**Who it is for**
- An operator that locates radio transmitters from the air for interference hunting and search work. Its own crews fly, maintain and repair the aircraft.

**What we need**
- A folding electric hexacopter that carries a radio direction finder and a steerable camera.
- It takes bearings while hovering and sends them to the ground live.
- Volume: 100 a year.

**Flight**
- Payload: direction-finding equipment of 3.3 kg with its case, four antennas fitted.
- Take-off mass under 25 kg, all included.
- 16 minutes of hovering on four fifths of a charge, at no more than 2.9 kW, from a 44.4 V supply.
- Full thrust at least 1.8 times the take-off weight, for wind.
- After losing one drive it must come down level.

**Camera**
- Looks 130° to either side of the nose, and from straight down to 20° above the horizon.
- Turns at 80° a second or faster.

**Transport and field use**
- Folded, it fits in a circle of 1,250 mm and under a height of 600 mm.
- One person sets it up without tools in five minutes.
- The battery is changed without tools in one minute and charged outside the aircraft.
- It works from grass and gravel, with at least 75 mm clear under the body.
- It takes firm landings of 2 g, including on one side first.
- It flies in light rain.

**Upkeep**
- Blades, motors and legs can each be replaced singly at the operator's base, with hand tools.

---

## What the brief loads the aircraft with

I budget 22 kg with payload and battery, a weight of 216 N.

- **Hovering:** 36 N a rotor.
- **Full thrust:** I aim at about twice the weight, 74 N a rotor. A tenth more for gusts gives 82 N, the load for every arm.
- **Landing:** 2 g on one side puts 432 N on two legs, 216 N each.

## Rotors, fold, battery and antennas

| Question | Chosen | Alternatives and why they lose |
|---|---|---|
| Rotors | One on each of six arms, 559 mm across, 800 mm from the centre | Stacked pairs on three arms: they share their air and need well over 2.9 kW. 457 mm propellers: 2.9 × 559 / 457 = 3.5 kW |
| Fold | Sideways, 410 mm from the centre | At 330 mm the folded arm would meet the nose. Folding down at 410 mm puts the pods 17 mm below ground (416 - 390 - 42.5) |
| Battery | Bottom of the receiver box | In the hub: the pack is 69 mm high and over 150 mm wide. The plates stand 48 mm apart, and the gap between arm sockets is 128 mm |
| Antennas | A 100 mm square on the box roof | On the arms: longer baselines, but their leads would flex at the folds and change phase |

Neighbouring rotors are also 800 mm apart, which leaves 241 mm between tips. The discs begin 520 mm from the centre, so hub, box and camera all lie inside them.

## Hovering on 2.93 kW

- **Power:** six discs have 1.47 m². Ideal power is 216^1.5 / √(2 × 1.225 × 1.47) = 1.67 kW. At an assumed overall efficiency of 0.58 that is 2.88 kW, and the electronics add 0.05 kW.
- **Energy:** at 70 A the pack's 35 milliohm take 2.4 V from its 44.4 V. That leaves 42 V × 22 Ah × 0.8 = 739 Wh, or 15.1 minutes.
- **Motor torque:** a rotor needs about 1.1 N m hovering and 2.2 N m at full thrust. The 85 mm outrunner gives 2 N m rated and 4 N m peak, so full thrust is for seconds.
- **Winding:** at full thrust the pack sags from 44.4 V to about 35 V. At 180 rpm/V, 5,300 rpm takes 29.4 V plus winding loss, which the sagging pack still supplies. On a full pack the controller holds the rotor to 5,400 rpm.
- **Supply:** six controllers at 45 A and 4 A of small loads make 274 A. Fuse, plug and dock bear 300 A for 10 seconds.

## An arm that fingers can lock

The arm tube is 31.75 × 1.5 mm. At the hub socket's mouth it sees 82 N × 510 mm / 1,030 mm³ = 41 MPa. At the key hole beside the fold it is 82 × 415 / 1,030, times 3 for the notch: 99 MPa. The tube yields at about 240 MPa.

The fold decides more. Thrust bends it with 82 N × 0.39 m = 32 N m, less about 4.5 N m for the outer arm's own weight: 27.5 N m. An M5 swing bolt with a knurled nut pulls one side shut with about 800 N, and the hinge pin pulls as much on the other. The halves touch only above and below the tube, so both sides are drawn tight. 1,600 N × 18.5 mm = 29.6 N m keeps the joint closed.

The nut sits 3 mm deep in a counterbore, so the bolt cannot swing out until the nut is undone about five turns. A sprung ball in its knurl stops it turning by itself. Dry lubricant lets fingers reach the 800 N.

Each blade pivots on a 6 mm shoulder bolt held in both a yoke and a cap. The spin holds it straight, and it folds back along the arm for transport.

## Legs, box and battery

Legs of 22.2 × 1.5 mm tube splay 22.5°. A 216 N landing load bends one at its socket with 216 × sin 22.5° × 346 mm = 28.6 N m, or 60 MPa. Box-tube braces between the hub plates let both plates carry each leg. One stay braces the left rear leg.

Glue would tie a side's legs and skid together, and one bent leg would cost all three. So each leg stands dry in a slit socket and a slit tee, and the M4 bolt through each draws it tight. In that landing the socket's 40 mm bore takes the bending as two forces about 27 mm apart: 28.6 / 0.027 = 1,060 N each, or about 5 MPa at the ends of the bore. The leg presses outward at the socket's mouth, so the slits face inward. Lengthwise it carries 216 × cos 22.5° = 200 N. A bolt could bear that alone, with 200 / (2 × 4 × 1.5) = 17 MPa in the tube's walls.

The receiver box hangs in rubber bushes on two rails. Its shelf carries the receiver and computer above the battery. The four antenna leads are of equal length. The pack slides in from behind on two runners into a blind-mate socket, and a latch holds it. The opening follows the pack's outline, with its plug on one side only, so the pack enters one way only.

## Camera torque

Allow 0.4 kg at 43 mm radius: an inertia of 0.00037 kg m². Reaching 90° a second in 0.1 s takes 0.006 N m; each direct-drive motor gives 0.06. Stops limit pan to 150° each way and tilt to 90° down and 30° up.

## Pieces for a hundred aircraft a year

| Pieces | Material | Process and what it asks |
|---|---|---|
| Hub plates, propeller caps, hangers, box frames | 6061-T6 | Laser cut flat; holes drilled, tapped or reamed after |
| Sockets, folds, motor mounts, tees | 6061-T6 | Milled; inside corners rounded for the cutter |
| Motor bases, hub spacers | 6061-T6 | Turned |
| Arm, leg, skid and rail tubes | 6061-T6 | Sawn from drawn tube, drilled where bolted |
| Box shell, shelf, floor, panels | 5052-H32 | Laser cut, bent where needed |
| Hinge pins; bushes | 42CrMo4; phosphor bronze | Turned |
| Blades (1,200 a year) | PA6-GF30 | Moulded; thick root cored out |
| Cable guides (1,200 a year) | PA6 | Moulded with draft |
| Dome | ASA | Vacuum-formed; sloping walls |
| Nose, camera housings, pack runners | PA12 | Powder printed; 0.5 mm play at fits |
| Circuit boards | FR4 | Etched and assembled |

Bought: motor stators and magnet rings, speed controllers, battery, connectors, gimbal motors, flight controller, radio, computer, antennas, bearings and fasteners.

## Leads through the folds

Two power leads and a signal lead run inside each arm, with slack at the fold. Moulded guides keep them off the cross bolts. The main leads climb the left rear leg side by side, so their fields largely cancel at the compass. That stands under the dome's top on soft mounts.

## Building and servicing

1. Build motors, pods and arms on the bench.
2. Fit sockets and electronics to the lower plate, then arms and nose.
3. Close the hub; fit legs and skids.
4. Hang the box and fit its floor with runners and dock.
5. Fit avionics and dome, then the propellers, pack and main plug.

A motor comes off with four M4 screws from inside its pod. Its phase plug must first be taken off the leads, since it is 15 mm wide and their hole in the deck 10 mm. The box floor comes down 80 mm with the dock still connected.

A leg comes out alone, with the aircraft on trestles under its arms. Two bolts free the skid with its tees. With a third bolt out and its collar loosened, the leg slides 212 mm down and is clear. The left rear leg has a second collar to loosen and a cable tie to renew.

## Verdict on the brief

| Target | Verdict |
|---|---|
| Payload 3.3 kg, under 25 kg | Not shown: 22 kg is a budget. Pack, payload, motors and controllers take 11.0 kg; all other pieces must be summed, then the whole weighed |
| 16 min at 2.9 kW, 44.4 V | Missed by calculation: 15.1 min at 2.93 kW; each extra kilogram costs about a minute. It needs about 1 kg less mass, from the airframe or from a lighter pack of the same energy |
| Thrust 1.8 × weight | To be tested: 6 × 74 / 216 = 2.06 at half a charge, less as the pack empties further |
| Level descent on one lost drive | To be tested: four rotors can lift 296 N, but heading control may be lost; how the flight controller shares out the thrust then has to be worked out first |
| Live bearings from four antennas | To be tested |
| Camera range and speed | Travel and speed met: ±150°, -90° to +30°, 90° a second. Clear view missed: at 20° up, an arm crosses the line of sight about 65° to each side of the nose, and the blades from 17° to 72°. Beyond 109° a skid crosses it at about 50° down. Is it enough for you if the pilot turns the aircraft to see past them? |
| Folded size | Met: about 1,110 mm across, 526 mm over the post antennas |
| Set-up and battery times | To be tested; neither needs tools. The pack comes out for charging, but a charger lead that closes its interlock isn't in the model yet |
| 75 mm ground clearance | Met: 88 mm under the floor's screw heads |
| 2 g landing on one side | To be tested; 60 MPa in the leg |
| Light rain | To be tested: the box is vented and the hub is open underneath; the vents need hoods, or the box's boards varnish |
| Single blades, motors, legs | Legs met: three bolts and a loosened collar free one, two collars at the left rear. Blades and motors to be tested: a new blade must match its partner within 0.1 g and be balanced, and a new motor needs its phase plug fitted in place |
| 100 a year | Not shown: the processes suit the number, but machine time for 1,200 milled fold halves a year is still to be added up |

The weak spots, all still open. The change that the first needs is not yet in the model, which still has the knurled nuts:

- **Fold margin:** missed, with 29.6 against 27.5 N m, and only with the nut properly tight. An arm that gives way can drop the aircraft on someone, so before any aircraft is released for flight, a tested hand-worked clamping lever with a set, higher pull, and a catch that keeps it shut in flight, must replace the knurled nut. That pull has to be worked out together with the bolt and hinge pin, and may add weight.
- **Bearings:** the antennas stand under a metal hub, between metal legs. Bearing errors must be calibrated in flight. How large an error do you allow?
- **One box for battery and receiver:** the aircraft cannot fly without it, and heavy currents run near the receiver. Its noise must be measured with the rotors at full thrust, and screening added if weak signals drown.

design.py (build123d, millimetres) builds the pieces and their assembly, and ends with product, the parts list, where each made piece names the folder of its shop programs. Its other words: bodies: what moves as one, the first standing still; joins: how the copies of a body hold; joints: a tree, each at 0 in the pose drawn; stops: copies that meet at the end of a range; cables: drawn only; order: each copy with the way it comes from, and how far; show: about six seconds of the product at work; yearly: how many are made in a year; spec: the ratings, loads, sizes and flows of such a product; drives: what moves each axis; tools: tool points with their payload; balances: it walks, flies, swims or balances. Part 1 of 4:

FILE: design.py
"""Folding hexacopter with a . The nose points to -x."""

import math
from collections import namedtuple

from build123d import *


# ---- Stock and threads
PLATE = 3.04
TUBE_WALL = 1.5
PITCH = {2.5: 0.45, 3: 0.5, 4: 0.7, 5: 0.8, 6.35: 0.706}
CORE = {2.5: 2.05, 3: 2.5, 4: 3.3, 5: 4.2}
CLEAR = {2.5: 2.9, 3: 3.4, 4: 4.5, 5: 5.5}
CUTTER_FILLET = 3.3
SLIT = 1.2
CLINCH_HOLE = 4.2
PRINT_PLAY = 0.5
X, Y, Z = Vector(1, 0, 0), Vector(0, 1, 0), Vector(0, 0, 1)
SIDES = (1, -1)
ON_BASE = (Align.CENTER, Align.CENTER, Align.MIN)

# ---- Airframe
ROTOR_R = 800
ARM_Z = 416
ARM_ANGLES = [30 + 60 * k for k in range(6)]
ARM_D, ARM_BORE, POD_BORE = 31.75, 31.85, 31.95  # the tube, its clamped and its bonded seats
PROP_ANGLES = [40, 15, 0, 10, -50, -15]
SPIN = [1, -1] * 3  # 1: anticlockwise from above

# ---- Hub
HUB_R, HUB_GAP = 179.5, 48
HUB_FLOOR, HUB_ROOF = ARM_Z - HUB_GAP / 2, ARM_Z + HUB_GAP / 2
HUB_UNDER, HUB_TOP = HUB_FLOOR - PLATE, HUB_ROOF + PLATE
SOCKET_OUT, SOCKET_W = 290, 48
SOCKET_IN, SOCKET_BLOCK, SOCKET_WALL = 170, 18, 3
SOCKET_SCREWS = [(x, s * 18.5) for x in (179, 276.5) for s in SIDES]
SOCKET_BOLT_X, SOCKET_CLAMP_X, SOCKET_CLAMP_Z = 182, 285, 20
SOCKET_SLIT_Y, SOCKET_SLIT = -7, 2.4
COVER_R, COVER_T, COVER_SPAN, COVER_H = 175, 1.52, 38.4, HUB_GAP - 0.5
TAB_ANGLE, TAB_SPAN, TAB_H, TAB_SLOT = 10, 4.6, 3, 2.2
TAB_PLACES = [a + 30 + s * TAB_ANGLE for a in ARM_ANGLES for s in SIDES]
WINDOW_R = 140
SPACER_D, SPACER_R, SPACER_ANGLE, SPACER_THREAD = 7.938, 173.5, 20.6, 9
HATCH = 130  # across flats
DOME_T, DOME_FLANGE_R, DOME_SCREW_R = 2, 135.5, 131
DOME_LINE = [(126, 2), (124.5, 20), (108, 32), (84, 66), (0, 66)]
DOME_BLENDS = [1.5, 4, 12, 10]
POSTS = [(145, 5), (-24, 143)]
POST_H, STUB_H = 83, 46
DECK_SIDE, DECK_T, DAMPER_XY, DAMPER_H = 132, 2, 54, 13  # the deck floats on soft gel mounts, tuned below the rotors' hovering speed
DECK_Z = HUB_TOP + DAMPER_H
PILOT_AT, PILOT, DECK_WAY = (0, -24), (84, 44, 20), (36, 30)
GNSS_AT, GNSS_LIFT = (-47, 16), 30  # the compass stands under the dome's top, as far from the main leads as it can
POWER_BOARD, POWER_HOLES, POWER_LIFT, BOARD_T = 100, 43, 8, 1.6
POWER_Z = HUB_FLOOR + POWER_LIFT
POWER_CORNER, POWER_PLUG_R, POWER_MAIN, LEAD_HOLE = 6, 37, [(18, 9), (18, -9)], 5
POWER_TAPS = [(0, 19, 0), (0, -19, 0), (-42, 0, 90), (-28, 0, 90)]
RADIO_AT, RADIO = (135, 0), (40, 60, 16)
REGULATORS, REGULATOR = [(0, 72, 0), (0, -72, 0), (-88, 0, 90)], (44, 26, 12)
SENSOR_AT, SENSOR, SENSOR_EYE = (76, 6), (12, 16, 38), 30  # the plus lead runs through its eye
RANGER_AT, RANGER = (-108, -14), (36, 22, 16)  # ahead of the box, so that it sees the ground
BRACE, BRACE_WALL = (34.925, 25.4), 1.5  # box tube between the plates over each leg
MAIN_WAY, DROP_WAY, DATA_WAY, NOSE_WAY = (118, -50), (-49, 112), (-120, 82), (-150, 0)
MODULE_SCREW, LEAD_WAY = 13, 22

# ---- Arm fold
FOLD_X, FOLD_ANGLE = 410, 108
FOLD_L, WAIST_L, WAIST_R, COLLAR_R, BOSS_L, TUBE_STOP, FOLD_WAY = 39, 11, 19, 21.5, 14, 2, 27
RIDGE_W, RIDGE_Z, RIDGE_SCREW_X, RIDGE_SCREW_Z, RIDGE_SEAT = 16, 25, 25, 20.2, 5
HINGE_Y, LUG_R, FORK_Z, FORK_GAP, TONGUE_Z = -25.5, 6, 14, 9, 8
BOSS_Y = LUG_R - HINGE_Y
FORK_FLOOR = LUG_R * math.tan(math.radians(FOLD_ANGLE / 2))
HINGE_PIN_D, BUSH_D, BUSH_L, BUSH_FLANGE_D, BUSH_FLANGE = 6, 8, 7, 9.5, 0.9
PIN_HEAD_D, FORK_PLAY, DISC_STACK = 8, 0.1, 1.3  # disc springs draw the pin's head onto the bushes: their friction keeps a folded arm in
KEY_X, KEY_Z = 25, 20.5  # a screw under each collar keys its tube
PAD_Y, RELIEF = 4, 0.4  # the halves meet only above and below the tube, so that bolt and hinge pin are both drawn tight
DRAW_Y, DRAW_BOSS_Y, DRAW_BOSS_Z, EYE_X, EYE_SLOT, SHANK_SLOT, DOWEL_SEAT = 32, 38.5, 8, 7, 6.35, 5.556, 4.97
SWING_D, SWING_L, SWING_THREAD, SWING_EYE_D, SWING_EYE_T = 5, 30, 16, 12, 6  # DIN 444 eye bolt
KNOB_D, KNOB_T, KNOB_COLLAR_D, KNOB_H = 20, 4, 10, 11.5  # DIN 466 knurled nut; its dry lubricant lets fingers draw the fold tight, and keeps the thread from galling
KNOB_SINK, KNOB_TURNS, DETENT_D, DETENT_L = 3, 5.5, 3, 4  # the nut sits in a counterbore, and a sprung ball in its knurl
DETENT_PROUD = 0.3  # the plunger stands out of the collar, so that its ball stays pressed in wherever the nut lies in its counterbore
GUIDE_D, GUIDE_L, GUIDE_WALL, GUIDE_SLEEVE_D = 28.5, 16, 1.5, 7  # sheathes each cross bolt where the leads pass it

# ---- Motor pod: heights from the arm's axis
POD_R, POD_Z = 42.5, 19
POD_BAY_R, POD_DECK = 40, (8, 11)
POD_SLEEVE_R, POD_SLEEVE_END, POD_ROOT, POD_TUBE_END, POD_BOLT_X, POD_WAY = 19.5, 82, 46, 45, 61, 19
POD_SCREW_R, POD_COVER_T, POD_VENT_R, POD_VENT_D, POD_BAY_FILLET = 36.5, 2.28, 32, 10, 4.2
INNER_TUBE_IN = SOCKET_IN + 2
INNER_TUBE_L = FOLD_X - TUBE_STOP - INNER_TUBE_IN
OUTER_TUBE_L = ROTOR_R - POD_TUBE_END - FOLD_X - TUBE_STOP
BASE_FOOT, BASE_FLANGE_R, BASE_FLANGE_TOP, BASE_TUBE_R, BASE_SCREW_R = 8.5, 25, 17, 14, 20
STATOR_Z, STATOR_R, SLOTS, POLES, AIR_GAP = (20.5, 35.5), 37.5, 36, 42, 0.4
RING_Z, RING_IN = (20, 38), 40.7
BELL_FOOT, BELL_UNDER, BELL_RIM, NECK_R, NECK_Z = 36, 39.3, 39.5, 14, 48
SHAFT_D, SHAFT_HEAD_D, SHAFT_END, BEARING_D, BEARING_W = 10, 13, 5, 22, 6
ESC = (48, 38, 14)
ESC_SUPPLY, ESC_PHASES, ESC_SIGNAL, ESC_LAMP = (-8, 0, -1), (4, -26.5, -1), (-12, 13.5, -2.5), (28, -10, -13)  # where the leads enter its plugs

# ---- Propeller, 22 x 9 inch
PROP_R, PIVOT_X, ROOT_R, ROOT_T, ROOT_L, NECK_L, NECK_T = 279.5, 26.5, 12.5, 8, 11, 24, 4.7
CORE_R, CORE_W, CORE_POCKET, ROOT_SKIN = 8.75, 1.5, (8, 23, 9), 3.2  # the thick root is cored out from below
BLADE_BUSH_D, SHOULDER_D = 10, 6
YOKE_T, YOKE_W, YOKE_R, POST_R, PROP_SCREW_R, CAP_T, DISC_T, SHOULDER, WASHER_T = 7, 24, 14.5, 13.5, 10, 3.42, 1.52, 20, 0.5
POST_TOP = SHOULDER - CAP_T
BLADE_Z = NECK_Z + YOKE_T + WASHER_T + ROOT_T / 2
BLADE_FOLD = round(180 - math.degrees(math.asin((POST_R + ROOT_R) / PIVOT_X)), 1)
# From the pivot: station, trailing edge, leading edge, blade angle, thickness, thickness at the edges, camber
BLADE_ROWS = [(NECK_L, -ROOT_R, ROOT_R, 0, NECK_T, NECK_T, 0), (40, -17, 15, 13, 4.5, 2.6, 0.4), (60, -24, 19, 23, 4.4, 1.2, 1.2),
              (88, -30, 22, 17.7, 4.2, 0.9, 1.9), (120, -30, 21, 14, 3.8, 0.9, 2), (155, -26, 19, 11.4, 3.3, 0.9, 1.8),
              (190, -22, 15, 9.6, 2.7, 0.9, 1.4), (224, -18, 10, 8.3, 2.1, 0.9, 0.9), (PROP_R - PIVOT_X, -13, -1, 7.4, 1.3, 0.9, 0.2)]

# ---- Landing gear: lengths along a leg count from the skid's axis
LEG_D, LEG_BORE, COLLAR_BORE = 22.225, 22.45, 22.35  # the tube, its bonded and its clamped seats
LEG_X, SPLAY = 78, 22.5
SKID_Y, SKID_L, FOAM_D, FOAM_L, SKID_CAP_T = 218, 416, 35, 100, 3
SKID_Z, FOAM_WALL = FOAM_D / 2, 6.7
LEG_REACH = (HUB_UNDER - SKID_Z) / math.cos(math.radians(SPLAY))
LEG_FOOT, LEG_TOP = 13, 386
FITTING_R, FITTING_FLATS = 14.5, 28
TEE_L, TEE_END_R, TEE_TOP, TEE_BOLT = 50, 13.5, 56, 38
TEE_SLIT, MOUTH_SLIT = 24, 376  # where the slits of tee and socket end: the leg's bolts draw both tight without glue, so that it comes out alone
WEDGE, WEDGE_FROM, MOUTH, LEG_BOLT = 38.1, 384, 346, 358
WEDGE_SCREWS = [(a * 13, b * 9) for a in SIDES for b in SIDES]
CLAMP_R, CLAMP_L, CLAMP_AT, CLIP_AT, EAR_Y, EAR_T, EAR_HOLE_Y, EAR_HOLE_Z = 15, 36, 192, 262, 25.5, 10, 21, 10
LUG_Y, LUG_H, LUG_HOLE_Y, HANGER_W, HANGER_Y = 28.5, 14, 23, 12, 22.3
TIE_AT, TIE_W, TIE_T, MAIN_D, MAIN_PITCH, MAIN_OFF = 320, 4.8, 1.2, 6, 6.4, 14.1  # the main leads lie on the left rear leg, under a tie
STAY_D, STAY_TOP, EYE_R, EYE_T, EYE_NECK, EYE_FLANGE, EYE_SPIGOT = 19.05, (-184, 381), 6.5, 8, 24, 3, 14
BRACKET_T, BRACKET_Y, BRACKET_Z, BRACKET_FOOT, BRACKET_SCREWS = 18, (-198, -171.5, -126), (372, 410), 9, (-147, -134)
RAIL_D, RAIL_L, RAIL_Y, RAIL_Z, HANGER_T, GROMMET_HOLE, GROMMET_LIP, BUSH_SLEEVE = 12.7, 160, 135, 127, 6.35, 19, 3, 3
HANGER_X = LEG_X - EAR_T / 2 - HANGER_T
BLOCK_T, BLOCK_H, BLOCK_OUT, BLOCK_SCREW = 12, 34, 12, 11.5
BLOCK_X = HANGER_X - GROMMET_LIP - BLOCK_T

# ---- Receiver box
BOX_X, BOX_Y, BOX_Z, BOX_SHOULDER, BOX_TOP, BOX_SLANT = 80, 118, 92, 150, 220, 20
BOX_TOP_Y = BOX_Y - (BOX_TOP - BOX_SHOULDER) * math.tan(math.radians(BOX_SLANT))
SHELL_T, BEND_R, FLOOR_T, FRAME_T, FRAME_BAR, GASKET_T, GASKET_SET = 1.52, 2, 2.28, 7.94, 11, 1.5, 1
GASKET_STOP_D = 6
BOX_FLOOR = BOX_Z + FLOOR_T
FRAME_X = BOX_X - FRAME_T
FRAME_MID = BOX_X - FRAME_T / 2
PANEL_SCREWS = [(-70, 101), (0, 101), (70, 101), (0, 213)]
REAR_SCREWS, LATCH_SCREWS = [(-111, 125), (111, 125), (0, 213)], [(-13, 183), (13, 183)]
ROOF_SCREW_Y, WALL_SCREW_Z, FLOOR_SCREW_Y, REAR_FOOT_Y = 70, 112, 84, 111
STRIP, STRIP_T, STRIP_RUN, STRIP_SCREW = (13, 68), 1.21, 37, 22
VENTS, VENT, GLAND_AT = [(x, 104) for x in (-36, -12, 12, 36)], (18, 5), (30, 103)
INLETS = [(y, 198) for y in (-70, -46, -22)]
BOX_FAN, BOX_FAN_X, BOX_FAN_PITCH, GRILLE_W = (40, 10), 32, 32, 4.5  # draws the air out of the right wall
GRILLE = [(-13, 22), (-6.5, 34), (0, 37), (6.5, 34), (13, 22)]
SHELF_Z, SHELF_T, SHELF_Y, SHELF_LIP, SHELF_SCREW_Y, SHELF_SCREW_Z, SHELF_WAY = 172, 1.9, 100, 17, 60, 183, (-50, -23)
STUB_XY = 50
LAMPS, LAMP_Z, LAMP_BOARD, LAMP_SCREW_Y = [18.5 * k for k in range(-2, 3)], 130, (112, 24), 50
RECEIVER_AT, RECEIVER, RECEIVER_HOLES, BOARD_LIFT = (0, 40), (128, 104), (59, 47), 8
RECEIVER_CORNER, RECEIVER_INLET, RECEIVER_LINK, RECEIVER_LAMPS, LAMP_CORNER, LAMP_PLUG = 3, (44, -46), (0, -47), (-50, -24), 2, (-27.75, -6)
CHANNEL_X, COAX_Y, FITTED_CHANNELS = [7 * k - 52.5 for k in range(16)], 46, (3, 7, 8, 12)  # four of the sixteen inputs have an antenna
FPGA_AT, FPGA, SHIELD_AT, SHIELD, SHIELD_T = (0, -22), (17, 17, 1.55), (0, 23), (116, 38, 6), 0.3
SINK, FAN_H, FAN_PLUG, BOX_FAN_PLUG = (35, 35, 12), 10, (-28, -38), (58, -4)
COMPUTER_AT, COMPUTER, COMPUTER_HOLES = (-22, -64), (85, 56, 16), (38, 23)
CONVERTER_AT, CONVERTER = (45, -64), (38, 58, 13)
RUNNER_X, RUNNER_BASE, RUNNER_IN, RUNNER_WALL, RUNNER_LIP, RUNNER_SCREWS = 70, 3, 10, 9, 3, (-55, 0, 55)
PACK_X, PACK_Y, PACK_H, PACK_FOOT, PACK_GAP = (-67.5, 84), (-90, 98), 69, (5, 4), 1  # the pack slides in from behind
PACK_Z = (BOX_FLOOR + RUNNER_BASE, BOX_FLOOR + RUNNER_BASE + PACK_H)
PACK_STOP, PACK_STOP_T, PACK_TRAVEL = (170, 12), 6, 160
CONNECTOR, POLE_PITCH, POLE_D, POLE_L = (27, 13, 26), 13, 8, 14  # a half of a 200 A connector
DOCK_X, DOCK_Y, DOCK_Z, DOCK_WALL = 42, -97, 134.5, 5
LATCH_Z, LATCH_BODY, LATCH_BOLT, LATCH_BITE, LATCH_LIFT = (172, 198), (16, 10), (10, 7), 5, 7
PLUG_X, PLUG_Z, PLUG, SOCKET_Z, HOLDER, HOLDER_Z, HOLDER_SCREW = 16, 133, (26, 30), 141.5, (40, 34, 42), 131, (14, -11)
PORT_XS, PORT_RUN, PORT_HOLE = (-44, -17), 50, 12.2

# ---- Nose and camera: the nose counts from the pan axis on its underside, the ball from its centre
PAN_X, NOSE_Z, PAN_POSE = -285, 378, 15
NOSE_FRONT, NOSE_BACK, NOSE_W, NOSE_H, NOSE_WALL, NOSE_PLATE_T = -43, 104, 116, 44, 2.5, 1.9
TONGUE_END, TONGUE_W, TONGUE_WAY, RIB_FROM, RIB_Y = 160, 100, 40, 45, 37
NOSE_SCREWS = [(x, s * 38) for x in (124, 152) for s in SIDES]
NOSE_PLATE_SCREWS = [(s * 52, z) for s in SIDES for z in (6, 38)]
JACKS = [(-8, 35), (12, 35), (-12, 22), (8, 22), (4, 9)]
HARNESS_WAY, NOSE_STUB, NOSE_SWITCH, VIDEO_AT, VIDEO = (-35, 41), (-29, 14), (-22, -30), (62, 0), (56, 70, 16)
NOSE_SEAM_X = -27
NOSE_FAN, NOSE_FAN_Z, NOSE_FAN_PITCH, NOSE_OUTLETS = (25, 10), 25.5, 20, [(x, -45) for x in (10, 19, 28, 37)]  # blows across the video unit's fins
GIMBAL_D, GIMBAL_HALF, GIMBAL_GAP, GIMBAL_WAY, GIMBAL_SCREW_R = 35, 6, 0.3, 7, 9.5
BALL_R, BALL_DROP, DRUM_X, DRUM_WALL, DRUM_LID_T = 43, 51, 20, 2, 4
FORK_IN, FORK_T, FORK_NECK, BRIDGE_Z = 21, 4, 32, (44, 50)
PAN_FACE = BALL_DROP + NOSE_H - NOSE_WALL - 2 * GIMBAL_HALF - GIMBAL_GAP
TILT_FACE = FORK_IN - 2 * GIMBAL_HALF - GIMBAL_GAP
CHEEK_R, CHEEK_H, CHEEK_WALL, CHEEK_SCREW_R, CHEEK_ANGLES = 42, 32, 1.6, 32, (28, 56, 222)
LID_SCREW_R, LID_ANGLES, HEAD_SEAT, PILOT_HOLE = 36, (30, 150, 270), 2, 1.6
STUB_D, STUB_L, STUB_FLANGE_D, STUB_FLANGE, STUB_SCREW_R = 3.98, 9, 17, 2, 6
PAN_SWEEP, PAN_LUG, PAN_LUG_R, PAN_WELL_R, PAN_TOOTH_R = 150, 8, 21.3, 22, 18.5  # each way from straight ahead, until a lug meets a tooth in the floor
PAN_AHEAD = -90 - PAN_POSE
TILT_RANGE, TILT_PIN_R, TILT_PIN, TILT_GROOVE = (-90, 30), 26, (3, 8), 3.5  # a pin of the fork runs in a groove of the drum

Drilling = namedtuple("Drilling", "at way d depth thread length ream sink", defaults=(0, 0, 0, 0))


def polar(r, angle):
    return r * math.cos(math.radians(angle)), r * math.sin(math.radians(angle))


def ring_of(r, count, first=0):
    return [polar(r, first + 360 * k / count) for k in range(count)]


def corners(a, b, at=(0, 0)):
    return [(at[0] + i * a, at[1] + j * b) for i in SIDES for j in SIDES]


def pair(at, along_x=True):
    return [(at[0] + s * MODULE_SCREW * along_x, at[1] + s * MODULE_SCREW * (not along_x)) for s in SIDES]


def facing(at, way):
    """A place whose z axis points along way."""
    way = Vector(way)
    return Location(Plane(at, x_dir=Y if abs(way.X) > 0.9 else X, z_dir=way))


def tapped(at, way, size, length, through=False):
    return Drilling(at, way, CORE[size], length if through else length + 2.5 * PITCH[size], size, length)


def drill(holes):
    """Cuts plain, tapped, reamed and countersunk holes in the part that is being built."""
    for hole in holes:
        with Locations(facing(hole.at, hole.way)):
            Cylinder((hole.ream or hole.d) / 2, hole.depth, align=ON_BASE, mode=Mode.SUBTRACT)
            if hole.thread:
                Cylinder(hole.thread / 2, hole.length, align=ON_BASE, mode=Mode.SUBTRACT)
            if hole.sink:
                Cone(hole.sink / 2, hole.d / 2, (hole.sink - hole.d) / 2, align=ON_BASE, mode=Mode.SUBTRACT)


def block(x, y, z, mode=Mode.ADD):
    """A box between two values on each axis."""
    with Locations(tuple(sum(span) / 2 for span in (x, y, z))):
        Box(*(abs(span[1] - span[0]) for span in (x, y, z)), mode=mode)


def boss(at, way, d, length, mode=Mode.ADD):
    with Locations(facing(at, way)):
        Cylinder(d / 2, length, align=ON_BASE, mode=mode)


def lead_in(at, way, d):
    with Locations(facing(at, way)):
        Cone(d / 2 + 0.5, d / 2, 0.5, align=ON_BASE, mode=Mode.SUBTRACT)


def half_section(points):
    with BuildSketch(Plane.XZ) as section:
        Polygon(*points, align=None)
    return section.sketch


def sector(radius, middle, half):
    with BuildSketch() as piece:
        Polygon((0, 0), *(polar(2 * radius, middle + s * half) for s in SIDES), align=None)
        Circle(radius, mode=Mode.INTERSECT)
    return piece.sketch


def inside_corners(builder):
    face = builder.faces()[0]
    return [v for v in builder.vertices() if sum(face.is_inside((v.X + x, v.Y + y)) for x, y in ring_of(0.2, 24, 4)) > 13]


def turned(points, holes=()):
    with BuildPart() as part:
        revolve(half_section(points), Axis.Z)
        drill(holes)
    return part.part


def tube(d, length, holes=(), wall=TUBE_WALL):
    with BuildPart() as part:
        with BuildSketch():
            Circle(d / 2)
            Circle(d / 2 - wall, mode=Mode.SUBTRACT)
        extrude(amount=length)
        drill(holes)
    return part.part


def cross_hole(d, z, way=X):
    return Drilling(Vector(0, 0, z) - way * (d / 2), way, 4.1, d)


# ---- Frames of the arms and legs
ARMS = [Pos(0, 0, ARM_Z) * Rot(0, 0, a) for a in ARM_ANGLES]
FOLDS = [arm * Pos(FOLD_X, 0, 0) for arm in ARMS]
PODS = [arm * Pos(ROTOR_R, 0, 0) for arm in ARMS]
PROPS = [pod * Rot(0, 0, p - a) for pod, p, a in zip(PODS, PROP_ANGLES, ARM_ANGLES)]
GAPS = [Rot(0, 0, a + 30) for a in ARM_ANGLES]
FLANKS = [Rot(0, 0, 0), Rot(0, 0, 180)]
LEG_SIGNS = SIDES * 2
LEGS = [flank * Pos(s * LEG_X, SKID_Y, SKID_Z) * Rot(SPLAY, 0, 0) for flank in FLANKS for s in SIDES]
REAR_LEFT = LEGS[3]
NOSE = Pos(PAN_X, 0, NOSE_Z)
BALL = NOSE * Pos(0, 0, -BALL_DROP) * Rot(0, 0, PAN_POSE)


def point(place, *at):
    return (place * Pos(*at)).position


def heading(place, way):
    return point(place, *way) - place.position


def in_plan(places, spots):
    return [tuple(point(place, x, y, 0))[:2] for place in places for x, y in spots]


SOCKET_SPOTS = in_plan(ARMS, SOCKET_SCREWS)
SPACER_SPOTS = in_plan(GAPS, [polar(SPACER_R, s * SPACER_ANGLE) for s in SIDES])
WEDGE_TOP = Pos(0, 0, LEG_REACH) * Rot(-SPLAY, 0, 0)
WEDGE_SPOTS = in_plan([leg * WEDGE_TOP for leg in LEGS], WEDGE_SCREWS)
NOSE_SPOTS = in_plan([NOSE], NOSE_SCREWS)
BRACKET_X = LEG_X + EAR_T / 2 - BRACKET_T
BRACKET_SPOTS = [(BRACKET_X + BRACKET_T / 2, y) for y in BRACKET_SCREWS]
STAY_X = LEG_X + EAR_T / 2 + EYE_T / 2
STAY_ENDS = [point(REAR_LEFT, LEG_X - STAY_X, LUG_HOLE_Y, CLAMP_AT), Vector(STAY_X, *STAY_TOP)]
STAY_L = (STAY_ENDS[1] - STAY_ENDS[0]).length - 2 * EYE_NECK


# ---- Hub
def hub_outline():
    with BuildSketch() as star:
        Circle(HUB_R)
        with PolarLocations(SOCKET_OUT / 2, 6, ARM_ANGLES[0]):
            Rectangle(SOCKET_OUT, SOCKET_W)
        fillet(inside_corners(star), 4)
        for angle in TAB_PLACES:
            SlotArc(Edge.make_circle(COVER_R - COVER_T / 2, start_angle=angle - TAB_SPAN / 2, end_angle=angle + TAB_SPAN / 2), TAB_SLOT, mode=Mode.SUBTRACT)
    return star.sketch


def through(spots, d, t):
    return [Drilling((x, y, t), -Z, d, t) for x, y in spots]


HUB_HOLES = through(SOCKET_SPOTS + WEDGE_SPOTS, CLEAR[4], PLATE) + through(SPACER_SPOTS, CLEAR[3], PLATE)
LOWER_HOLES = (HUB_HOLES + through(NOSE_SPOTS + BRACKET_SPOTS, CLEAR[4], PLATE) + through([DATA_WAY], PORT_HOLE, PLATE)
               + through(corners(POWER_HOLES, POWER_HOLES) + pair(RADIO_AT, False) + pair(RANGER_AT, False), CLEAR[3], PLATE) + through([RANGER_AT], 10, PLATE))
CLINCH_HOLES = through(ring_of(DOME_SCREW_R, 6), CLINCH_HOLE, PLATE)
UPPER_HOLES = HUB_HOLES + CLINCH_HOLES + through(corners(DAMPER_XY, DAMPER_XY), CLEAR[3], PLATE) + through(POSTS, 8.3, PLATE)


def make_lower_plate():  # its windows leave the hub open underneath: the units in it are cased, and the power board is varnished
    with BuildPart() as plate:
        extrude(hub_outline(), PLATE)
        with BuildSketch():
            with PolarLocations((SOCKET_IN + SOCKET_OUT) / 2, 6, ARM_ANGLES[0]):
                SlotOverall(66, 22)
            with PolarLocations(WINDOW_R, 2, 90):
                RectangleRounded(32, 64, 10)
            with Locations(MAIN_WAY, DROP_WAY, NOSE_WAY):
                Circle(LEAD_WAY / 2)
        extrude(amount=PLATE, mode=Mode.SUBTRACT)
        drill(LOWER_HOLES)
    return plate.part


def make_upper_plate():
    with BuildPart() as plate:
        extrude(hub_outline(), PLATE)
        with BuildSketch() as hatch:
            RegularPolygon(HATCH / 2, 6, major_radius=False)
            fillet(hatch.vertices(), 10)
        extrude(amount=PLATE, mode=Mode.SUBTRACT)
        drill(UPPER_HOLES)
    return plate.part


SOCKET_PLATE_HOLES = [tapped((x, y, s * HUB_GAP / 2), -s * Z, 4, 9) for x, y in SOCKET_SCREWS for s in SIDES]
SOCKET_CROSS_HOLES = [hole for s in SIDES for hole in (
    tapped((SOCKET_CLAMP_X, -SOCKET_W / 2, s * SOCKET_CLAMP_Z), Y, 4, 27),
    Drilling((SOCKET_CLAMP_X, -SOCKET_W / 2, s * SOCKET_CLAMP_Z), Y, CLEAR[4], SOCKET_W / 2 + SOCKET_SLIT_Y - SOCKET_SLIT / 2),
    Drilling((SOCKET_BOLT_X, s * SOCKET_W / 2, 0), -s * Y, 4.1, 10))]


def make_arm_socket():
    with BuildPart() as socket:
        block((SOCKET_IN, SOCKET_OUT), (-SOCKET_W / 2, SOCKET_W / 2), (-HUB_GAP / 2, HUB_GAP / 2))
        with BuildSketch():
            with Locations(((SOCKET_IN + SOCKET_OUT) / 2, 0)):
                RectangleRounded(SOCKET_OUT - SOCKET_IN - 2 * SOCKET_BLOCK, SOCKET_W - 2 * SOCKET_WALL, 7)
        extrude(amount=HUB_GAP / 2, both=True, mode=Mode.SUBTRACT)
        boss((SOCKET_IN, 0, 0), X, ARM_BORE, SOCKET_OUT - SOCKET_IN, Mode.SUBTRACT)
        lead_in((SOCKET_OUT, 0, 0), -X, ARM_BORE)
        block((SOCKET_OUT - SOCKET_BLOCK - 2, SOCKET_OUT), (SOCKET_SLIT_Y - SOCKET_SLIT / 2, SOCKET_SLIT_Y + SOCKET_SLIT / 2), (-HUB_GAP / 2, HUB_GAP / 2), Mode.SUBTRACT)
        drill(SOCKET_PLATE_HOLES + SOCKET_CROSS_HOLES)
    return socket.part


def make_side_cover():
    with BuildPart() as cover:
        for middle, span, low, high in [(0, COVER_SPAN, 0, COVER_H)] + [(s * TAB_ANGLE, TAB_SPAN, -TAB_H, COVER_H + TAB_H) for s in SIDES]:
            with BuildSketch(Plane.XZ.rotated((0, 0, middle - span / 2))):
                with Locations((COVER_R - COVER_T, low)):
                    Rectangle(COVER_T, high - low, align=Align.MIN)
            revolve(axis=Axis.Z, revolution_arc=span)
    return cover.part


SPACER_HOLES = [tapped((0, 0, 0), Z, 3, SPACER_THREAD), tapped((0, 0, HUB_GAP), -Z, 3, SPACER_THREAD)]
SPACER_LINE = [(SPACER_D / 2 - 0.3, 0), (SPACER_D / 2, 0.3), (SPACER_D / 2, HUB_GAP - 0.3), (SPACER_D / 2 - 0.3, HUB_GAP)]


def make_hub_spacer():
    return turned([(0, 0), *SPACER_LINE, (0, HUB_GAP)], SPACER_HOLES)


def make_leg_brace():  # the leg socket's screws clamp it between both plates, which then carry the leg together
    with BuildPart() as brace:
        with BuildSketch():
            RectangleRounded(*BRACE, 2 * BRACE_WALL)
            offset(amount=-BRACE_WALL, mode=Mode.SUBTRACT)
        extrude(amount=HUB_GAP)
    return brace.part


def dome_section(inset=0):
    """The dome's half section, filled: its outside, or its inside if the wall is given."""
    line = [Vector(r, z) for r, z in [(DOME_FLANGE_R, DOME_T), *DOME_LINE]]
    normals = [Z.cross((b - a).normalized()) for a, b in zip(line, line[1:])]
    shifts = [normals[0], *((a + b) / (1 + a.dot(b)) for a, b in zip(normals, normals[1:])), normals[-1]]
    line = [p + shift * inset for p, shift in zip(line, shifts)]
    with BuildSketch(Plane.XZ) as section:
        Polygon((0, -5), (DOME_FLANGE_R, -5), *line, align=None)
        for p, radius, hollow in zip(line[1:], DOME_BLENDS, (1, -1, 1, -1)):
            fillet(section.vertices().sort_by_distance(p)[0], radius + hollow * inset)
    return section.sketch


DOME_HOLES = through(ring_of(DOME_SCREW_R, 6), CLEAR[3], DOME_T)


def make_dome():
    with BuildPart() as dome:
        revolve(dome_section(), Axis.Z)
        revolve(dome_section(DOME_T), Axis.Z, mode=Mode.SUBTRACT)
        drill(DOME_HOLES)
    return dome.part


DECK_HOLES = through(corners(DAMPER_XY, DAMPER_XY) + pair(PILOT_AT) + pair(GNSS_AT), CLEAR[3], DECK_T)


def make_avionics_deck():
    with BuildPart() as deck:
        with BuildSketch():
            RectangleRounded(DECK_SIDE, DECK_SIDE, 8)
            with Locations(DECK_WAY):
                Circle(14, mode=Mode.SUBTRACT)
        extrude(amount=DECK_T)
        drill(DECK_HOLES)
    return deck.part


def board(size, radius, holes, leads=()):
    with BuildPart() as part:
        with BuildSketch():
            RectangleRounded(*size, radius)
        extrude(amount=BOARD_T)
        drill(through(holes, 3.2, BOARD_T) + through(leads, LEAD_HOLE, BOARD_T))
    return part.part


def make_power_board():
    return board((POWER_BOARD, POWER_BOARD), POWER_CORNER, corners(POWER_HOLES, POWER_HOLES), POWER_MAIN)


# ---- Arms
def make_inner_tube():
    return tube(ARM_D, INNER_TUBE_L, INNER_TUBE_HOLES)


def make_outer_tube():
    return tube(ARM_D, OUTER_TUBE_L, OUTER_TUBE_HOLES)


def key_hole(z):
    return Drilling((0, -ARM_D / 2, z), Y, 4.1, 2 * TUBE_WALL)


INNER_TUBE_HOLES = [cross_hole(ARM_D, SOCKET_BOLT_X - INNER_TUBE_IN), key_hole(FOLD_X - KEY_X - INNER_TUBE_IN)]
OUTER_TUBE_HOLES = [cross_hole(ARM_D, OUTER_TUBE_L + POD_TUBE_END - POD_BOLT_X, Y), key_hole(KEY_X - TUBE_STOP)]


def make_cable_guide():
    outside, inside, draft = GUIDE_D / 2, GUIDE_D / 2 - GUIDE_WALL, GUIDE_L / 2 * math.tan(math.radians(1))
    with BuildPart() as guide:
        end = [(outside - draft, GUIDE_L / 2), (inside + draft, GUIDE_L / 2)]
        revolve(half_section([(outside, 0), *end, (inside, 0), *((r, -z) for r, z in end[::-1])]), Axis.Z)
        fillet(guide.faces().filter_by(Plane.XY).edges(), 0.5)
        Cylinder(GUIDE_SLEEVE_D / 2, outside + inside, rotation=(0, 90, 0))
        drill([Drilling((-outside, 0, 0), X, CLEAR[4], GUIDE_D)])
    return guide.part


def fold_section(radius, hinge_z=0, ridge=False):
    with BuildSketch() as section:
        Circle(radius)
        if hinge_z:
            with Locations((-BOSS_Y / 2, 0)):
                Rectangle(BOSS_Y, 2 * hinge_z)
            with Locations((DRAW_BOSS_Y / 2, 0)):
                Rectangle(DRAW_BOSS_Y, 2 * DRAW_BOSS_Z)
        if ridge:
            with Locations((0, RIDGE_Z / 2)):
                RectangleRounded(RIDGE_W, RIDGE_Z, 1.5)
            with Locations((0, -KEY_Z - radius / 2)):
                Rectangle(2 * radius, radius, mode=Mode.SUBTRACT)
        fillet(inside_corners(section), CUTTER_FILLET)
    return section.sketch


def ridge_holes(side):
    at = (side * RIDGE_SCREW_X, RIDGE_SEAT, RIDGE_SCREW_Z)
    return [tapped(at, -Y, 4, 17, True), Drilling(at, -Y, CLEAR[4], RIDGE_SEAT - SLIT / 2)]


BOLT_SLOTS = {-1: (EYE_SLOT, DRAW_Y - SWING_EYE_D / 2 - 0.5), 1: (SHANK_SLOT, DRAW_Y - SWING_D / 2)}  # width and floor in each half


def fold_half(side, hinge_z):
    """Sleeve, collar, bosses and clamp of a fold half that lies toward side along x."""
    slot, floor = BOLT_SLOTS[side]
    with BuildPart() as half:
        for start, end, section in [(0, WAIST_L, fold_section(WAIST_R, hinge_z)), (WAIST_L, BOSS_L, fold_section(COLLAR_R, hinge_z, True)), (BOSS_L, FOLD_L, fold_section(COLLAR_R, 0, True))]:
            extrude(Plane.YZ.offset(side * start) * section, end - start, dir=side * X)
        boss((0, 0, 0), side * X, FOLD_WAY, TUBE_STOP, Mode.SUBTRACT)
        boss((side * TUBE_STOP, 0, 0), side * X, ARM_BORE, FOLD_L, Mode.SUBTRACT)
        lead_in((side * FOLD_L, 0, 0), -side * X, ARM_BORE)
        lead_in((0, 0, 0), side * X, FOLD_WAY)
        block((0, side * FOLD_L), (-SLIT / 2, SLIT / 2), (0, RIDGE_Z), Mode.SUBTRACT)
        block((0, side * BOSS_L), (floor, DRAW_BOSS_Y), (-slot / 2, slot / 2), Mode.SUBTRACT)
        boss((side * RIDGE_SCREW_X, RIDGE_SEAT, RIDGE_SCREW_Z), Y, 7.6, 15, Mode.SUBTRACT)
        drill(ridge_holes(side))
    return half.part


def reamed(at, d, depth, way=-Z):
    return Drilling(at, way, round(d - 0.2, 1), depth, ream=d)


def key_thread(side):
    return tapped((side * KEY_X, 0, -KEY_Z), Z, 4, KEY_Z - ARM_BORE / 2 + 0.5, True)


BUSH_FACE = TONGUE_Z + BUSH_FLANGE
INNER_FOLD_HOLES = [reamed((0, HINGE_Y, FORK_Z), PIN_HEAD_D, FORK_Z - FORK_GAP), reamed((0, HINGE_Y, -BUSH_FACE), HINGE_PIN_D, FORK_Z - BUSH_FACE),
                    reamed((-EYE_X, DRAW_Y, DRAW_BOSS_Z), DOWEL_SEAT, 2 * DRAW_BOSS_Z), key_thread(-1)]
KNOB_X = BOSS_L - KNOB_SINK
KNOB_SEAT = Drilling((BOSS_L, DRAW_Y, 0), -X, KNOB_COLLAR_D + 0.5, KNOB_SINK)
DETENT_POCKET = reamed((KNOB_X + KNOB_H - KNOB_T / 2, COLLAR_R, 0), DETENT_D - 0.02, DETENT_L - DETENT_PROUD, -Y)
OUTER_FOLD_HOLES = [reamed((0, HINGE_Y, TONGUE_Z), BUSH_D, 2 * TONGUE_Z), key_thread(1)]


def make_inner_fold():
    with BuildPart() as half:
        add(fold_half(-1, FORK_Z))
        boss((0, HINGE_Y, -FORK_Z), Z, 2 * LUG_R, 2 * FORK_Z)
        with BuildSketch(Plane.YZ.offset(-FORK_FLOOR)):
            with Locations((HINGE_Y + LUG_R + 0.3 - 10, FORK_PLAY)):
                RectangleRounded(20, 2 * FORK_GAP, 1.7)
        extrude(amount=FORK_FLOOR + LUG_R, mode=Mode.SUBTRACT)
        drill(INNER_FOLD_HOLES)
    return half.part


def make_outer_fold():
    with BuildPart() as half:
        add(fold_half(1, TONGUE_Z))
        for s in SIDES:
            block((0, RELIEF), (s * PAD_Y, s * DRAW_BOSS_Y), (-WAIST_R, WAIST_R), Mode.SUBTRACT)
        boss((0, HINGE_Y, -TONGUE_Z), Z, 2 * LUG_R, 2 * TONGUE_Z)
        drill([*OUTER_FOLD_HOLES, KNOB_SEAT, DETENT_POCKET])
    return half.part


PIN_R, PIN_L, PIN_HEAD_R, PIN_HEAD = HINGE_PIN_D / 2 - 0.015, BUSH_FACE + FORK_Z - 0.5, PIN_HEAD_D / 2 - 0.015, FORK_Z - BUSH_FACE
HINGE_PIN_LINE = [(PIN_R - 0.4, -PIN_L), (PIN_R, 0.4 - PIN_L), (PIN_R, 0), (PIN_HEAD_R, 0), (PIN_HEAD_R, PIN_HEAD)]
PIN_THREAD = tapped((0, 0, -PIN_L), Z, 4, 7.5)


def make_hinge_pin():
    return turned([(0, -PIN_L), *HINGE_PIN_LINE, (0, PIN_HEAD)], [PIN_THREAD])


BUSH_BORE = HINGE_PIN_D + 0.02
BUSH_LINE = [(BUSH_D / 2 - 0.2, -BUSH_L), (BUSH_D / 2 + 0.015, 0.5 - BUSH_L), (BUSH_D / 2 + 0.015, 0), (BUSH_FLANGE_D / 2, 0), (BUSH_FLANGE_D / 2, BUSH_FLANGE)]


def make_hinge_bush():
    return turned([(BUSH_BORE / 2, -BUSH_L), *BUSH_LINE, (BUSH_BORE / 2, BUSH_FLANGE)])


# ---- Drives
MOUNT_DECK_HOLES = ([Drilling((x, y, POD_DECK[1]), -Z, CLEAR[4], POD_DECK[1] - POD_DECK[0]) for x, y in ring_of(BASE_SCREW_R, 4, 45)]
                    + [Drilling((x, y, POD_DECK[1]), -Z, POD_VENT_D, POD_DECK[1] - POD_DECK[0]) for x, y in ring_of(POD_VENT_R, 4)])
MOUNT_COVER_HOLES = [tapped((x, y, -POD_Z), Z, 4, 9) for x, y in ring_of(POD_SCREW_R, 4, 45)]
MOUNT_CABLE_WAY = Drilling((-POD_TUBE_END, 0, -2), X, POD_WAY, 7)
MOUNT_CROSS_HOLES = [Drilling((-POD_BOLT_X, 0, POD_Z), -Z, 4.1, 2 * POD_Z), Drilling((POD_R, 0, 0), -X, 12.1, 4)]


def make_motor_mount():
    with BuildPart() as mount:
        with BuildSketch() as plan:
            Circle(POD_R)
            with Locations((-POD_ROOT / 2, 0)):
                Rectangle(POD_ROOT, 2 * POD_SLEEVE_R)
            fillet(inside_corners(plan), 7)
        extrude(amount=POD_Z, both=True)
        with BuildSketch(Plane.YZ.offset(-POD_ROOT)):
            Circle(POD_SLEEVE_R)
            Rectangle(2 * POD_SLEEVE_R, 2 * POD_Z, mode=Mode.INTERSECT)
        extrude(amount=POD_ROOT - POD_SLEEVE_END)
        with BuildSketch(Plane.XY.offset(-POD_Z)):
            Circle(POD_BAY_R)
            with PolarLocations(POD_SCREW_R + 3, 4, 45):
                SlotOverall(15, 9, mode=Mode.SUBTRACT)
            offset(amount=-POD_BAY_FILLET)
            offset(amount=POD_BAY_FILLET)
        extrude(amount=POD_Z + POD_DECK[0], mode=Mode.SUBTRACT)
        boss((0, 0, POD_DECK[1]), Z, 2 * POD_BAY_R, POD_Z, Mode.SUBTRACT)
        boss((0, 0, 0), Z, 2 * BASE_TUBE_R, POD_Z, Mode.SUBTRACT)
        boss((-POD_TUBE_END, 0, 0), -X, POD_BORE, POD_SLEEVE_END, Mode.SUBTRACT)
        lead_in((-POD_SLEEVE_END, 0, 0), X, POD_BORE)
        drill(MOUNT_DECK_HOLES + MOUNT_COVER_HOLES + MOUNT_CROSS_HOLES + [MOUNT_CABLE_WAY])
    return mount.part


def make_pod_cover():
    with BuildPart() as cover:
        with BuildSketch():
            Circle(POD_R)
            for k in range(4):
                SlotArc(Edge.make_circle(POD_VENT_R, start_angle=90 * k - 20, end_angle=90 * k + 20), 6, mode=Mode.SUBTRACT)
        extrude(amount=POD_COVER_T)
        drill(through(ring_of(POD_SCREW_R, 4, 45), CLEAR[4], POD_COVER_T) + through(pair((0, 0)), CLEAR[3], POD_COVER_T))
    return cover.part


BASE_SEAT_R, BASE_WAIST_R, RING_SEAT_R = BASE_TUBE_R - 0.02, 9.75, BEARING_D / 2 - 0.008

BASE_LINE = [(BASE_SEAT_R - 0.4, BASE_FOOT), (BASE_SEAT_R, BASE_FOOT + 0.4), (BASE_SEAT_R, POD_DECK[1]), (BASE_FLANGE_R, POD_DECK[1]), (BASE_FLANGE_R, BASE_FLANGE_TOP),
             (16, BASE_FLANGE_TOP), (16, STATOR_Z[0]), (BASE_SEAT_R, STATOR_Z[0]), (BASE_SEAT_R, STATOR_Z[1] - 0.5), (BASE_SEAT_R - 0.5, STATOR_Z[1])]
BASE_BORE = [(RING_SEAT_R + 0.3, STATOR_Z[1]), (RING_SEAT_R, STATOR_Z[1] - 0.3), (RING_SEAT_R, STATOR_Z[1] - BEARING_W), (BASE_WAIST_R, STATOR_Z[1] - BEARING_W),
             (BASE_WAIST_R, BASE_FOOT + BEARING_W), (RING_SEAT_R, BASE_FOOT + BEARING_W), (RING_SEAT_R, BASE_FOOT + 0.3), (RING_SEAT_R + 0.3, BASE_FOOT)]
BASE_HOLES = [tapped((x, y, POD_DECK[1]), Z, 4, BASE_FLANGE_TOP - POD_DECK[1], True) for x, y in ring_of(BASE_SCREW_R, 4, 45)]


def make_motor_base():
    return turned(BASE_LINE + BASE_BORE, BASE_HOLES)


BELL_SPIGOT_R, BELL_BOSS_R, BELL_RECESS_R, BELL_VENT_R = RING_IN - 0.03, 6.75, 38.5, 27
BELL_VENTS, BELL_VENT_SPAN, BELL_VENT_W = 4, 38, 13  # a window lies under each blade bolt, whichever way the propeller is screwed on
BELL_LINE = [(POD_R, RING_Z[1]), (POD_R, BELL_RIM), (37, 41.5), (NECK_R, 44.5), (NECK_R, NECK_Z - 0.4), (NECK_R - 0.4, NECK_Z)]
BELL_HOLES = [tapped((x, y, BELL_UNDER), Z, 3, NECK_Z - BELL_UNDER, True) for x, y in ring_of(PROP_SCREW_R, 4, 45)]


def make_motor_bell():
    with BuildPart() as bell:
        revolve(half_section([(SHAFT_D / 2, BELL_FOOT), (BELL_BOSS_R, BELL_FOOT), (BELL_BOSS_R, BELL_UNDER), (BELL_RECESS_R, BELL_UNDER), (BELL_RECESS_R, BELL_FOOT),
                              (BELL_SPIGOT_R, BELL_FOOT), (BELL_SPIGOT_R, RING_Z[1]), *BELL_LINE, (SHAFT_D / 2, NECK_Z)]), Axis.Z)
        with BuildSketch(Plane.XY.offset(BELL_UNDER)):  # cooling windows
            for middle in range(0, 360, 360 // BELL_VENTS):
                SlotArc(Edge.make_circle(BELL_VENT_R, start_angle=middle - BELL_VENT_SPAN / 2, end_angle=middle + BELL_VENT_SPAN / 2), BELL_VENT_W)
        extrude(amount=NECK_Z, mode=Mode.SUBTRACT)
        drill(BELL_HOLES)
    return bell.part


SHAFT_GROOVE, SHAFT_TOP, CLIP_Z = 1.1, NECK_Z + 2, BASE_FOOT - 0.5
SLIDING_R, PRESSED_R = SHAFT_D / 2 - 0.005, SHAFT_D / 2 + 0.02  # the bearings slide on, so that the wave washer preloads them
SHAFT_LINE = [(SLIDING_R - 0.5, SHAFT_END), (SLIDING_R, SHAFT_END + 0.5), (SLIDING_R, BELL_FOOT), (PRESSED_R, BELL_FOOT + 0.5), (PRESSED_R, NECK_Z),
              (SHAFT_HEAD_D / 2 - 0.02, NECK_Z), (SHAFT_HEAD_D / 2 - 0.02, SHAFT_TOP)]


def make_motor_shaft():
    with BuildPart() as shaft:
        revolve(half_section([(0, SHAFT_END), *SHAFT_LINE, (0, SHAFT_TOP)]), Axis.Z)
        with BuildSketch(Plane.XY.offset(CLIP_Z)):
            Circle(SHAFT_D)
            Circle(4, mode=Mode.SUBTRACT)
        extrude(amount=-SHAFT_GROOVE, mode=Mode.SUBTRACT)
    return shaft.part


def make_stator():
    low, high = STATOR_Z
    with BuildPart() as stator:
        with BuildSketch(Plane.XY.offset(low)):
            Circle(26.5)
            Circle(BASE_TUBE_R, mode=Mode.SUBTRACT)
            with PolarLocations(20, 6):
                Circle(3.5, mode=Mode.SUBTRACT)
            with PolarLocations(STATOR_R - 1.03, SLOTS):
                Rectangle(1.9, 4.8)
        extrude(amount=high - low)
        with BuildSketch(Plane.XY.offset(low - 2.6)):
            with PolarLocations(31, SLOTS):
                Rectangle(9.6, 4.2)
        extrude(amount=high - low + 5.2)
    return stator.part


def make_magnet_ring():
    with BuildPart() as ring:
        with BuildSketch(Plane.XY.offset(RING_Z[0])):
            Circle(POD_R)
            Circle(RING_IN, mode=Mode.SUBTRACT)
        extrude(amount=RING_Z[1] - RING_Z[0])
        with BuildSketch(Plane.XY.offset(STATOR_Z[0])):
            with PolarLocations(STATOR_R + AIR_GAP + 1.5, POLES):
                Rectangle(3, 4.6)
        extrude(amount=STATOR_Z[1] - STATOR_Z[0])
    return ring.part


def yoke_outline():
    with BuildSketch() as outline:
        SlotCenterToCenter(2 * PIVOT_X, YOKE_W)
        Circle(YOKE_R)
        fillet(inside_corners(outline), 7)
    return outline.sketch


PIVOTS = [(s * PIVOT_X, 0) for s in SIDES]
SHOULDER_BORE = SHOULDER_D + 0.02  # the blade pulls on the bolt's shoulder, which lies in both yoke and cap
YOKE_HOLES = (through(ring_of(PROP_SCREW_R, 4, 45), CLEAR[3], POST_TOP) + [reamed((x, y, YOKE_T), SHOULDER_BORE, YOKE_T) for x, y in PIVOTS]
              + [Drilling((0, 0, POST_TOP), -Z, SHAFT_HEAD_D - 0.3, POST_TOP, ream=SHAFT_HEAD_D)])
CAP_PIVOTS = [reamed((x, y, CAP_T), SHOULDER_BORE, CAP_T) for x, y in PIVOTS]


def make_propeller_yoke():
    with BuildPart() as yoke:
        extrude(yoke_outline(), YOKE_T)
        Cylinder(POST_R, POST_TOP, align=ON_BASE)
        drill(YOKE_HOLES)
    return yoke.part


def make_propeller_cap():
    with BuildPart() as cap:
        extrude(yoke_outline(), CAP_T)
        drill(through(ring_of(PROP_SCREW_R, 4, 45), CLEAR[3], CAP_T) + CAP_PIVOTS)
    return cap.part


def make_propeller_disc():
    with BuildPart() as disc:
        Cylinder(YOKE_R, DISC_T, align=ON_BASE)
        drill(through(ring_of(PROP_SCREW_R, 4, 45), CLEAR[3], DISC_T))
    return disc.part


def blade_point(row, u, side, hand):
    """A point of a blade section, u of the chord behind the leading edge: on top (1), on the camber line (0) or below (-1)."""
    x, trail, lead, angle, thick, edge, camber = row
    y = lead + (trail - lead) * u
    middle = (y - (lead + trail) / 2) * math.tan(math.radians(angle)) + camber * (4 * u * (1 - u) - 0.5)
    return Vector(x, hand * y, middle + side * (edge + (thick - edge) * math.sin(math.pi * u ** 0.7)) / 2)


def blade_section(row, hand):
    top, under = ([blade_point(row, k / 6, side, hand) for k in range(7)] for side in SIDES)
    return Face(Wire([Edge.make_spline(top, parameters=list(range(7))), Edge.make_line(top[-1], under[-1]),
                      Edge.make_spline(under[::-1], parameters=list(range(7))), Edge.make_line(under[0], top[0])]))


BLADE_BORE = BLADE_BUSH_D + 0.1


def root_side(drop=0):
    """The root seen from the side, thinning from the eye to the neck."""
    top = [(-ROOT_R, ROOT_T / 2), (ROOT_L, ROOT_T / 2), (NECK_L, NECK_T / 2)]
    return half_section([(x, -z - drop) for x, z in top] + [(x, z - drop) for x, z in top[::-1]])


def root_core():
    start, end, width = CORE_POCKET
    with BuildPart() as core:
        with BuildSketch(Plane.XY.offset(-ROOT_T / 2)) as plan:
            for r, mode in ((CORE_R + CORE_W / 2, Mode.ADD), (CORE_R - CORE_W / 2, Mode.SUBTRACT)):
                with Locations((NECK_L / 2, 0)):
                    SlotCenterToCenter(NECK_L, 2 * r, mode=mode)
            split(bisect_by=Plane.YZ.offset(end), keep=Keep.BOTTOM)
            with Locations(((start + end) / 2, 0)):
                RectangleRounded(end - start, width, 2)
        extrude(plan.sketch, ROOT_T, taper=1)
        extrude(root_side(ROOT_SKIN), ROOT_R, both=True, mode=Mode.INTERSECT)
    return core.part


def blade(hand):
    with BuildPart() as part:
        with BuildSketch():
            Circle(ROOT_R)
            with Locations((NECK_L / 2, 0)):
                Rectangle(NECK_L, 2 * ROOT_R)
            Circle(BLADE_BORE / 2, mode=Mode.SUBTRACT)
        extrude(amount=ROOT_T / 2, both=True)
        extrude(root_side(), ROOT_R, both=True, mode=Mode.INTERSECT)
        add(root_core(), mode=Mode.SUBTRACT)
        loft([blade_section(row, hand) for row in BLADE_ROWS])
    return part.part


# Blades are weighed, paired within 0.1 g and balanced on their hub. At full thrust one pulls 1530 N on its bush:
# 19 MPa of bearing, and 55 at the edge of the eye with its bending; hovering, half as much.
def make_blade_ccw():
    return blade(1)


def make_blade_cw():
    return blade(-1)


# ---- Landing gear
LEG_HOLES = [cross_hole(LEG_D, at - LEG_FOOT) for at in (TEE_BOLT, LEG_BOLT)]


def make_leg():
    return tube(LEG_D, LEG_TOP - LEG_FOOT, LEG_HOLES)


def make_skid():
    return tube(LEG_D, SKID_L)


def make_skid_sleeve():
    return tube(FOAM_D, FOAM_L, wall=FOAM_WALL)


def fitting_section():
    with BuildSketch() as section:
        Circle(FITTING_R)
        Rectangle(FITTING_FLATS, 2 * FITTING_R, mode=Mode.INTERSECT)
    return section.sketch


TEE_HOLES = [cross_hole(FITTING_FLATS, TEE_BOLT)]


def make_skid_tee():
    with BuildPart() as tee:
        with BuildSketch(Plane.YZ):
            Circle(FITTING_R)
            with Locations((0, FITTING_R / 2)):
                Rectangle(2 * FITTING_R, FITTING_R)
        extrude(amount=FITTING_FLATS / 2, both=True)
        boss((-TEE_L / 2, 0, 0), X, 2 * TEE_END_R, TEE_L)
        extrude(Plane.XY.offset(FITTING_R) * fitting_section(), TEE_TOP - FITTING_R)
        boss((-TEE_L / 2, 0, 0), X, LEG_BORE, TEE_L, Mode.SUBTRACT)
        boss((0, 0, LEG_FOOT), Z, COLLAR_BORE, TEE_TOP, Mode.SUBTRACT)
        lead_in((0, 0, TEE_TOP), -Z, COLLAR_BORE)
        block((-SLIT / 2, SLIT / 2), (0, -FITTING_R - 1), (TEE_SLIT, TEE_TOP), Mode.SUBTRACT)
        drill(TEE_HOLES)
    return tee.part


WEDGE_HOLES = [tapped(point(WEDGE_TOP, x, y, 0), heading(WEDGE_TOP, -Z), 4, 8.5) for x, y in WEDGE_SCREWS]
LEG_SOCKET_HOLES = [cross_hole(FITTING_FLATS, LEG_BOLT)]


def make_leg_socket():
    rise = WEDGE / 2 * math.tan(math.radians(SPLAY))
    with BuildPart() as socket:
        with BuildSketch(Plane.YZ):
            Polygon((-WEDGE / 2, WEDGE_FROM), (WEDGE / 2, WEDGE_FROM), (WEDGE / 2, LEG_REACH - rise), (-WEDGE / 2, LEG_REACH + rise), align=None)
        extrude(amount=WEDGE / 2, both=True)
        extrude(Plane.XY.offset(MOUTH) * fitting_section(), WEDGE_FROM - MOUTH)
        boss((0, 0, MOUTH), Z, COLLAR_BORE, LEG_TOP - MOUTH, Mode.SUBTRACT)
        lead_in((0, 0, MOUTH), Z, COLLAR_BORE)
        block((-SLIT / 2, SLIT / 2), (0, -FITTING_R - 1), (MOUTH, MOUTH_SLIT), Mode.SUBTRACT)
        drill(WEDGE_HOLES + LEG_SOCKET_HOLES)
    return socket.part


COLLAR_HOLES = [tapped((-EAR_T / 2, LUG_HOLE_Y, 0), X, 5, EAR_T, True)] + [Drilling((-EAR_T / 2, -EAR_HOLE_Y, s * EAR_HOLE_Z), X, 4.2, EAR_T) for s in SIDES]


def make_leg_collar():
    with BuildPart() as collar:
        for reach, high in ((0, CLAMP_L), (LUG_Y, LUG_H)):
            with BuildSketch() as section:
                Circle(CLAMP_R)
                with Locations((0, (reach - EAR_Y) / 2)):
                    RectangleRounded(EAR_T, reach + EAR_Y, 1.5)
                fillet(inside_corners(section), CUTTER_FILLET)
            extrude(amount=high / 2, both=True)
        Cylinder(COLLAR_BORE / 2, CLAMP_L, mode=Mode.SUBTRACT)
        block((-SLIT / 2, SLIT / 2), (0, -EAR_Y), (-CLAMP_L / 2, CLAMP_L / 2), Mode.SUBTRACT)
        drill(COLLAR_HOLES)
    return collar.part


HANGER_EYE = tuple(point(LEGS[0].inverse(), LEG_X, RAIL_Y, RAIL_Z))[1:]
HANGER_HOLES = through([(-EAR_HOLE_Y, CLAMP_AT + s * EAR_HOLE_Z) for s in SIDES], 4.2, HANGER_T)


def make_hanger():
    eye, arm = Vector(HANGER_EYE), Vector(-HANGER_Y, CLAMP_AT - EAR_HOLE_Z)
    with BuildPart() as hanger:
        with BuildSketch() as outline:
            with Locations((-HANGER_Y, CLAMP_AT)):
                SlotCenterToCenter(2 * EAR_HOLE_Z, HANGER_W, rotation=90)
            SlotCenterPoint((eye + arm) / 2, arm, HANGER_W)
            with Locations(eye):
                Circle(GROMMET_HOLE / 2 + 4.5)
            fillet(inside_corners(outline), 8)
        extrude(amount=HANGER_T)
        drill(HANGER_HOLES + through([HANGER_EYE], GROMMET_HOLE, HANGER_T))
    return hanger.part


def make_rail():
    return tube(RAIL_D, RAIL_L)


BLOCK_REACH, BLOCK_BORE = RAIL_Y - BOX_Y, RAIL_D + 0.1
BLOCK_HOLES = [tapped((-BLOCK_REACH, s * BLOCK_SCREW, BLOCK_T / 2), X, 4, 8.5) for s in SIDES] + [tapped((BLOCK_OUT, 0, BLOCK_T / 2), -X, 4, 7, True)]


def make_rail_block():
    with BuildPart() as part:
        with BuildSketch() as outline:
            with Locations(((BLOCK_OUT - BLOCK_REACH) / 2, 0)):
                Rectangle(BLOCK_OUT + BLOCK_REACH, BLOCK_H)
            fillet(outline.vertices().group_by(Axis.X)[-1], 11)
            Circle(BLOCK_BORE / 2, mode=Mode.SUBTRACT)
        extrude(amount=BLOCK_T)
        drill(BLOCK_HOLES)
    return part.part


def make_stay():
    return tube(STAY_D, STAY_L)


EYE_SPIGOT_R = STAY_D / 2 - TUBE_WALL - 0.1
EYE_HOLE = Drilling((-EYE_T / 2, 0, 0), X, 5.2, EYE_T)
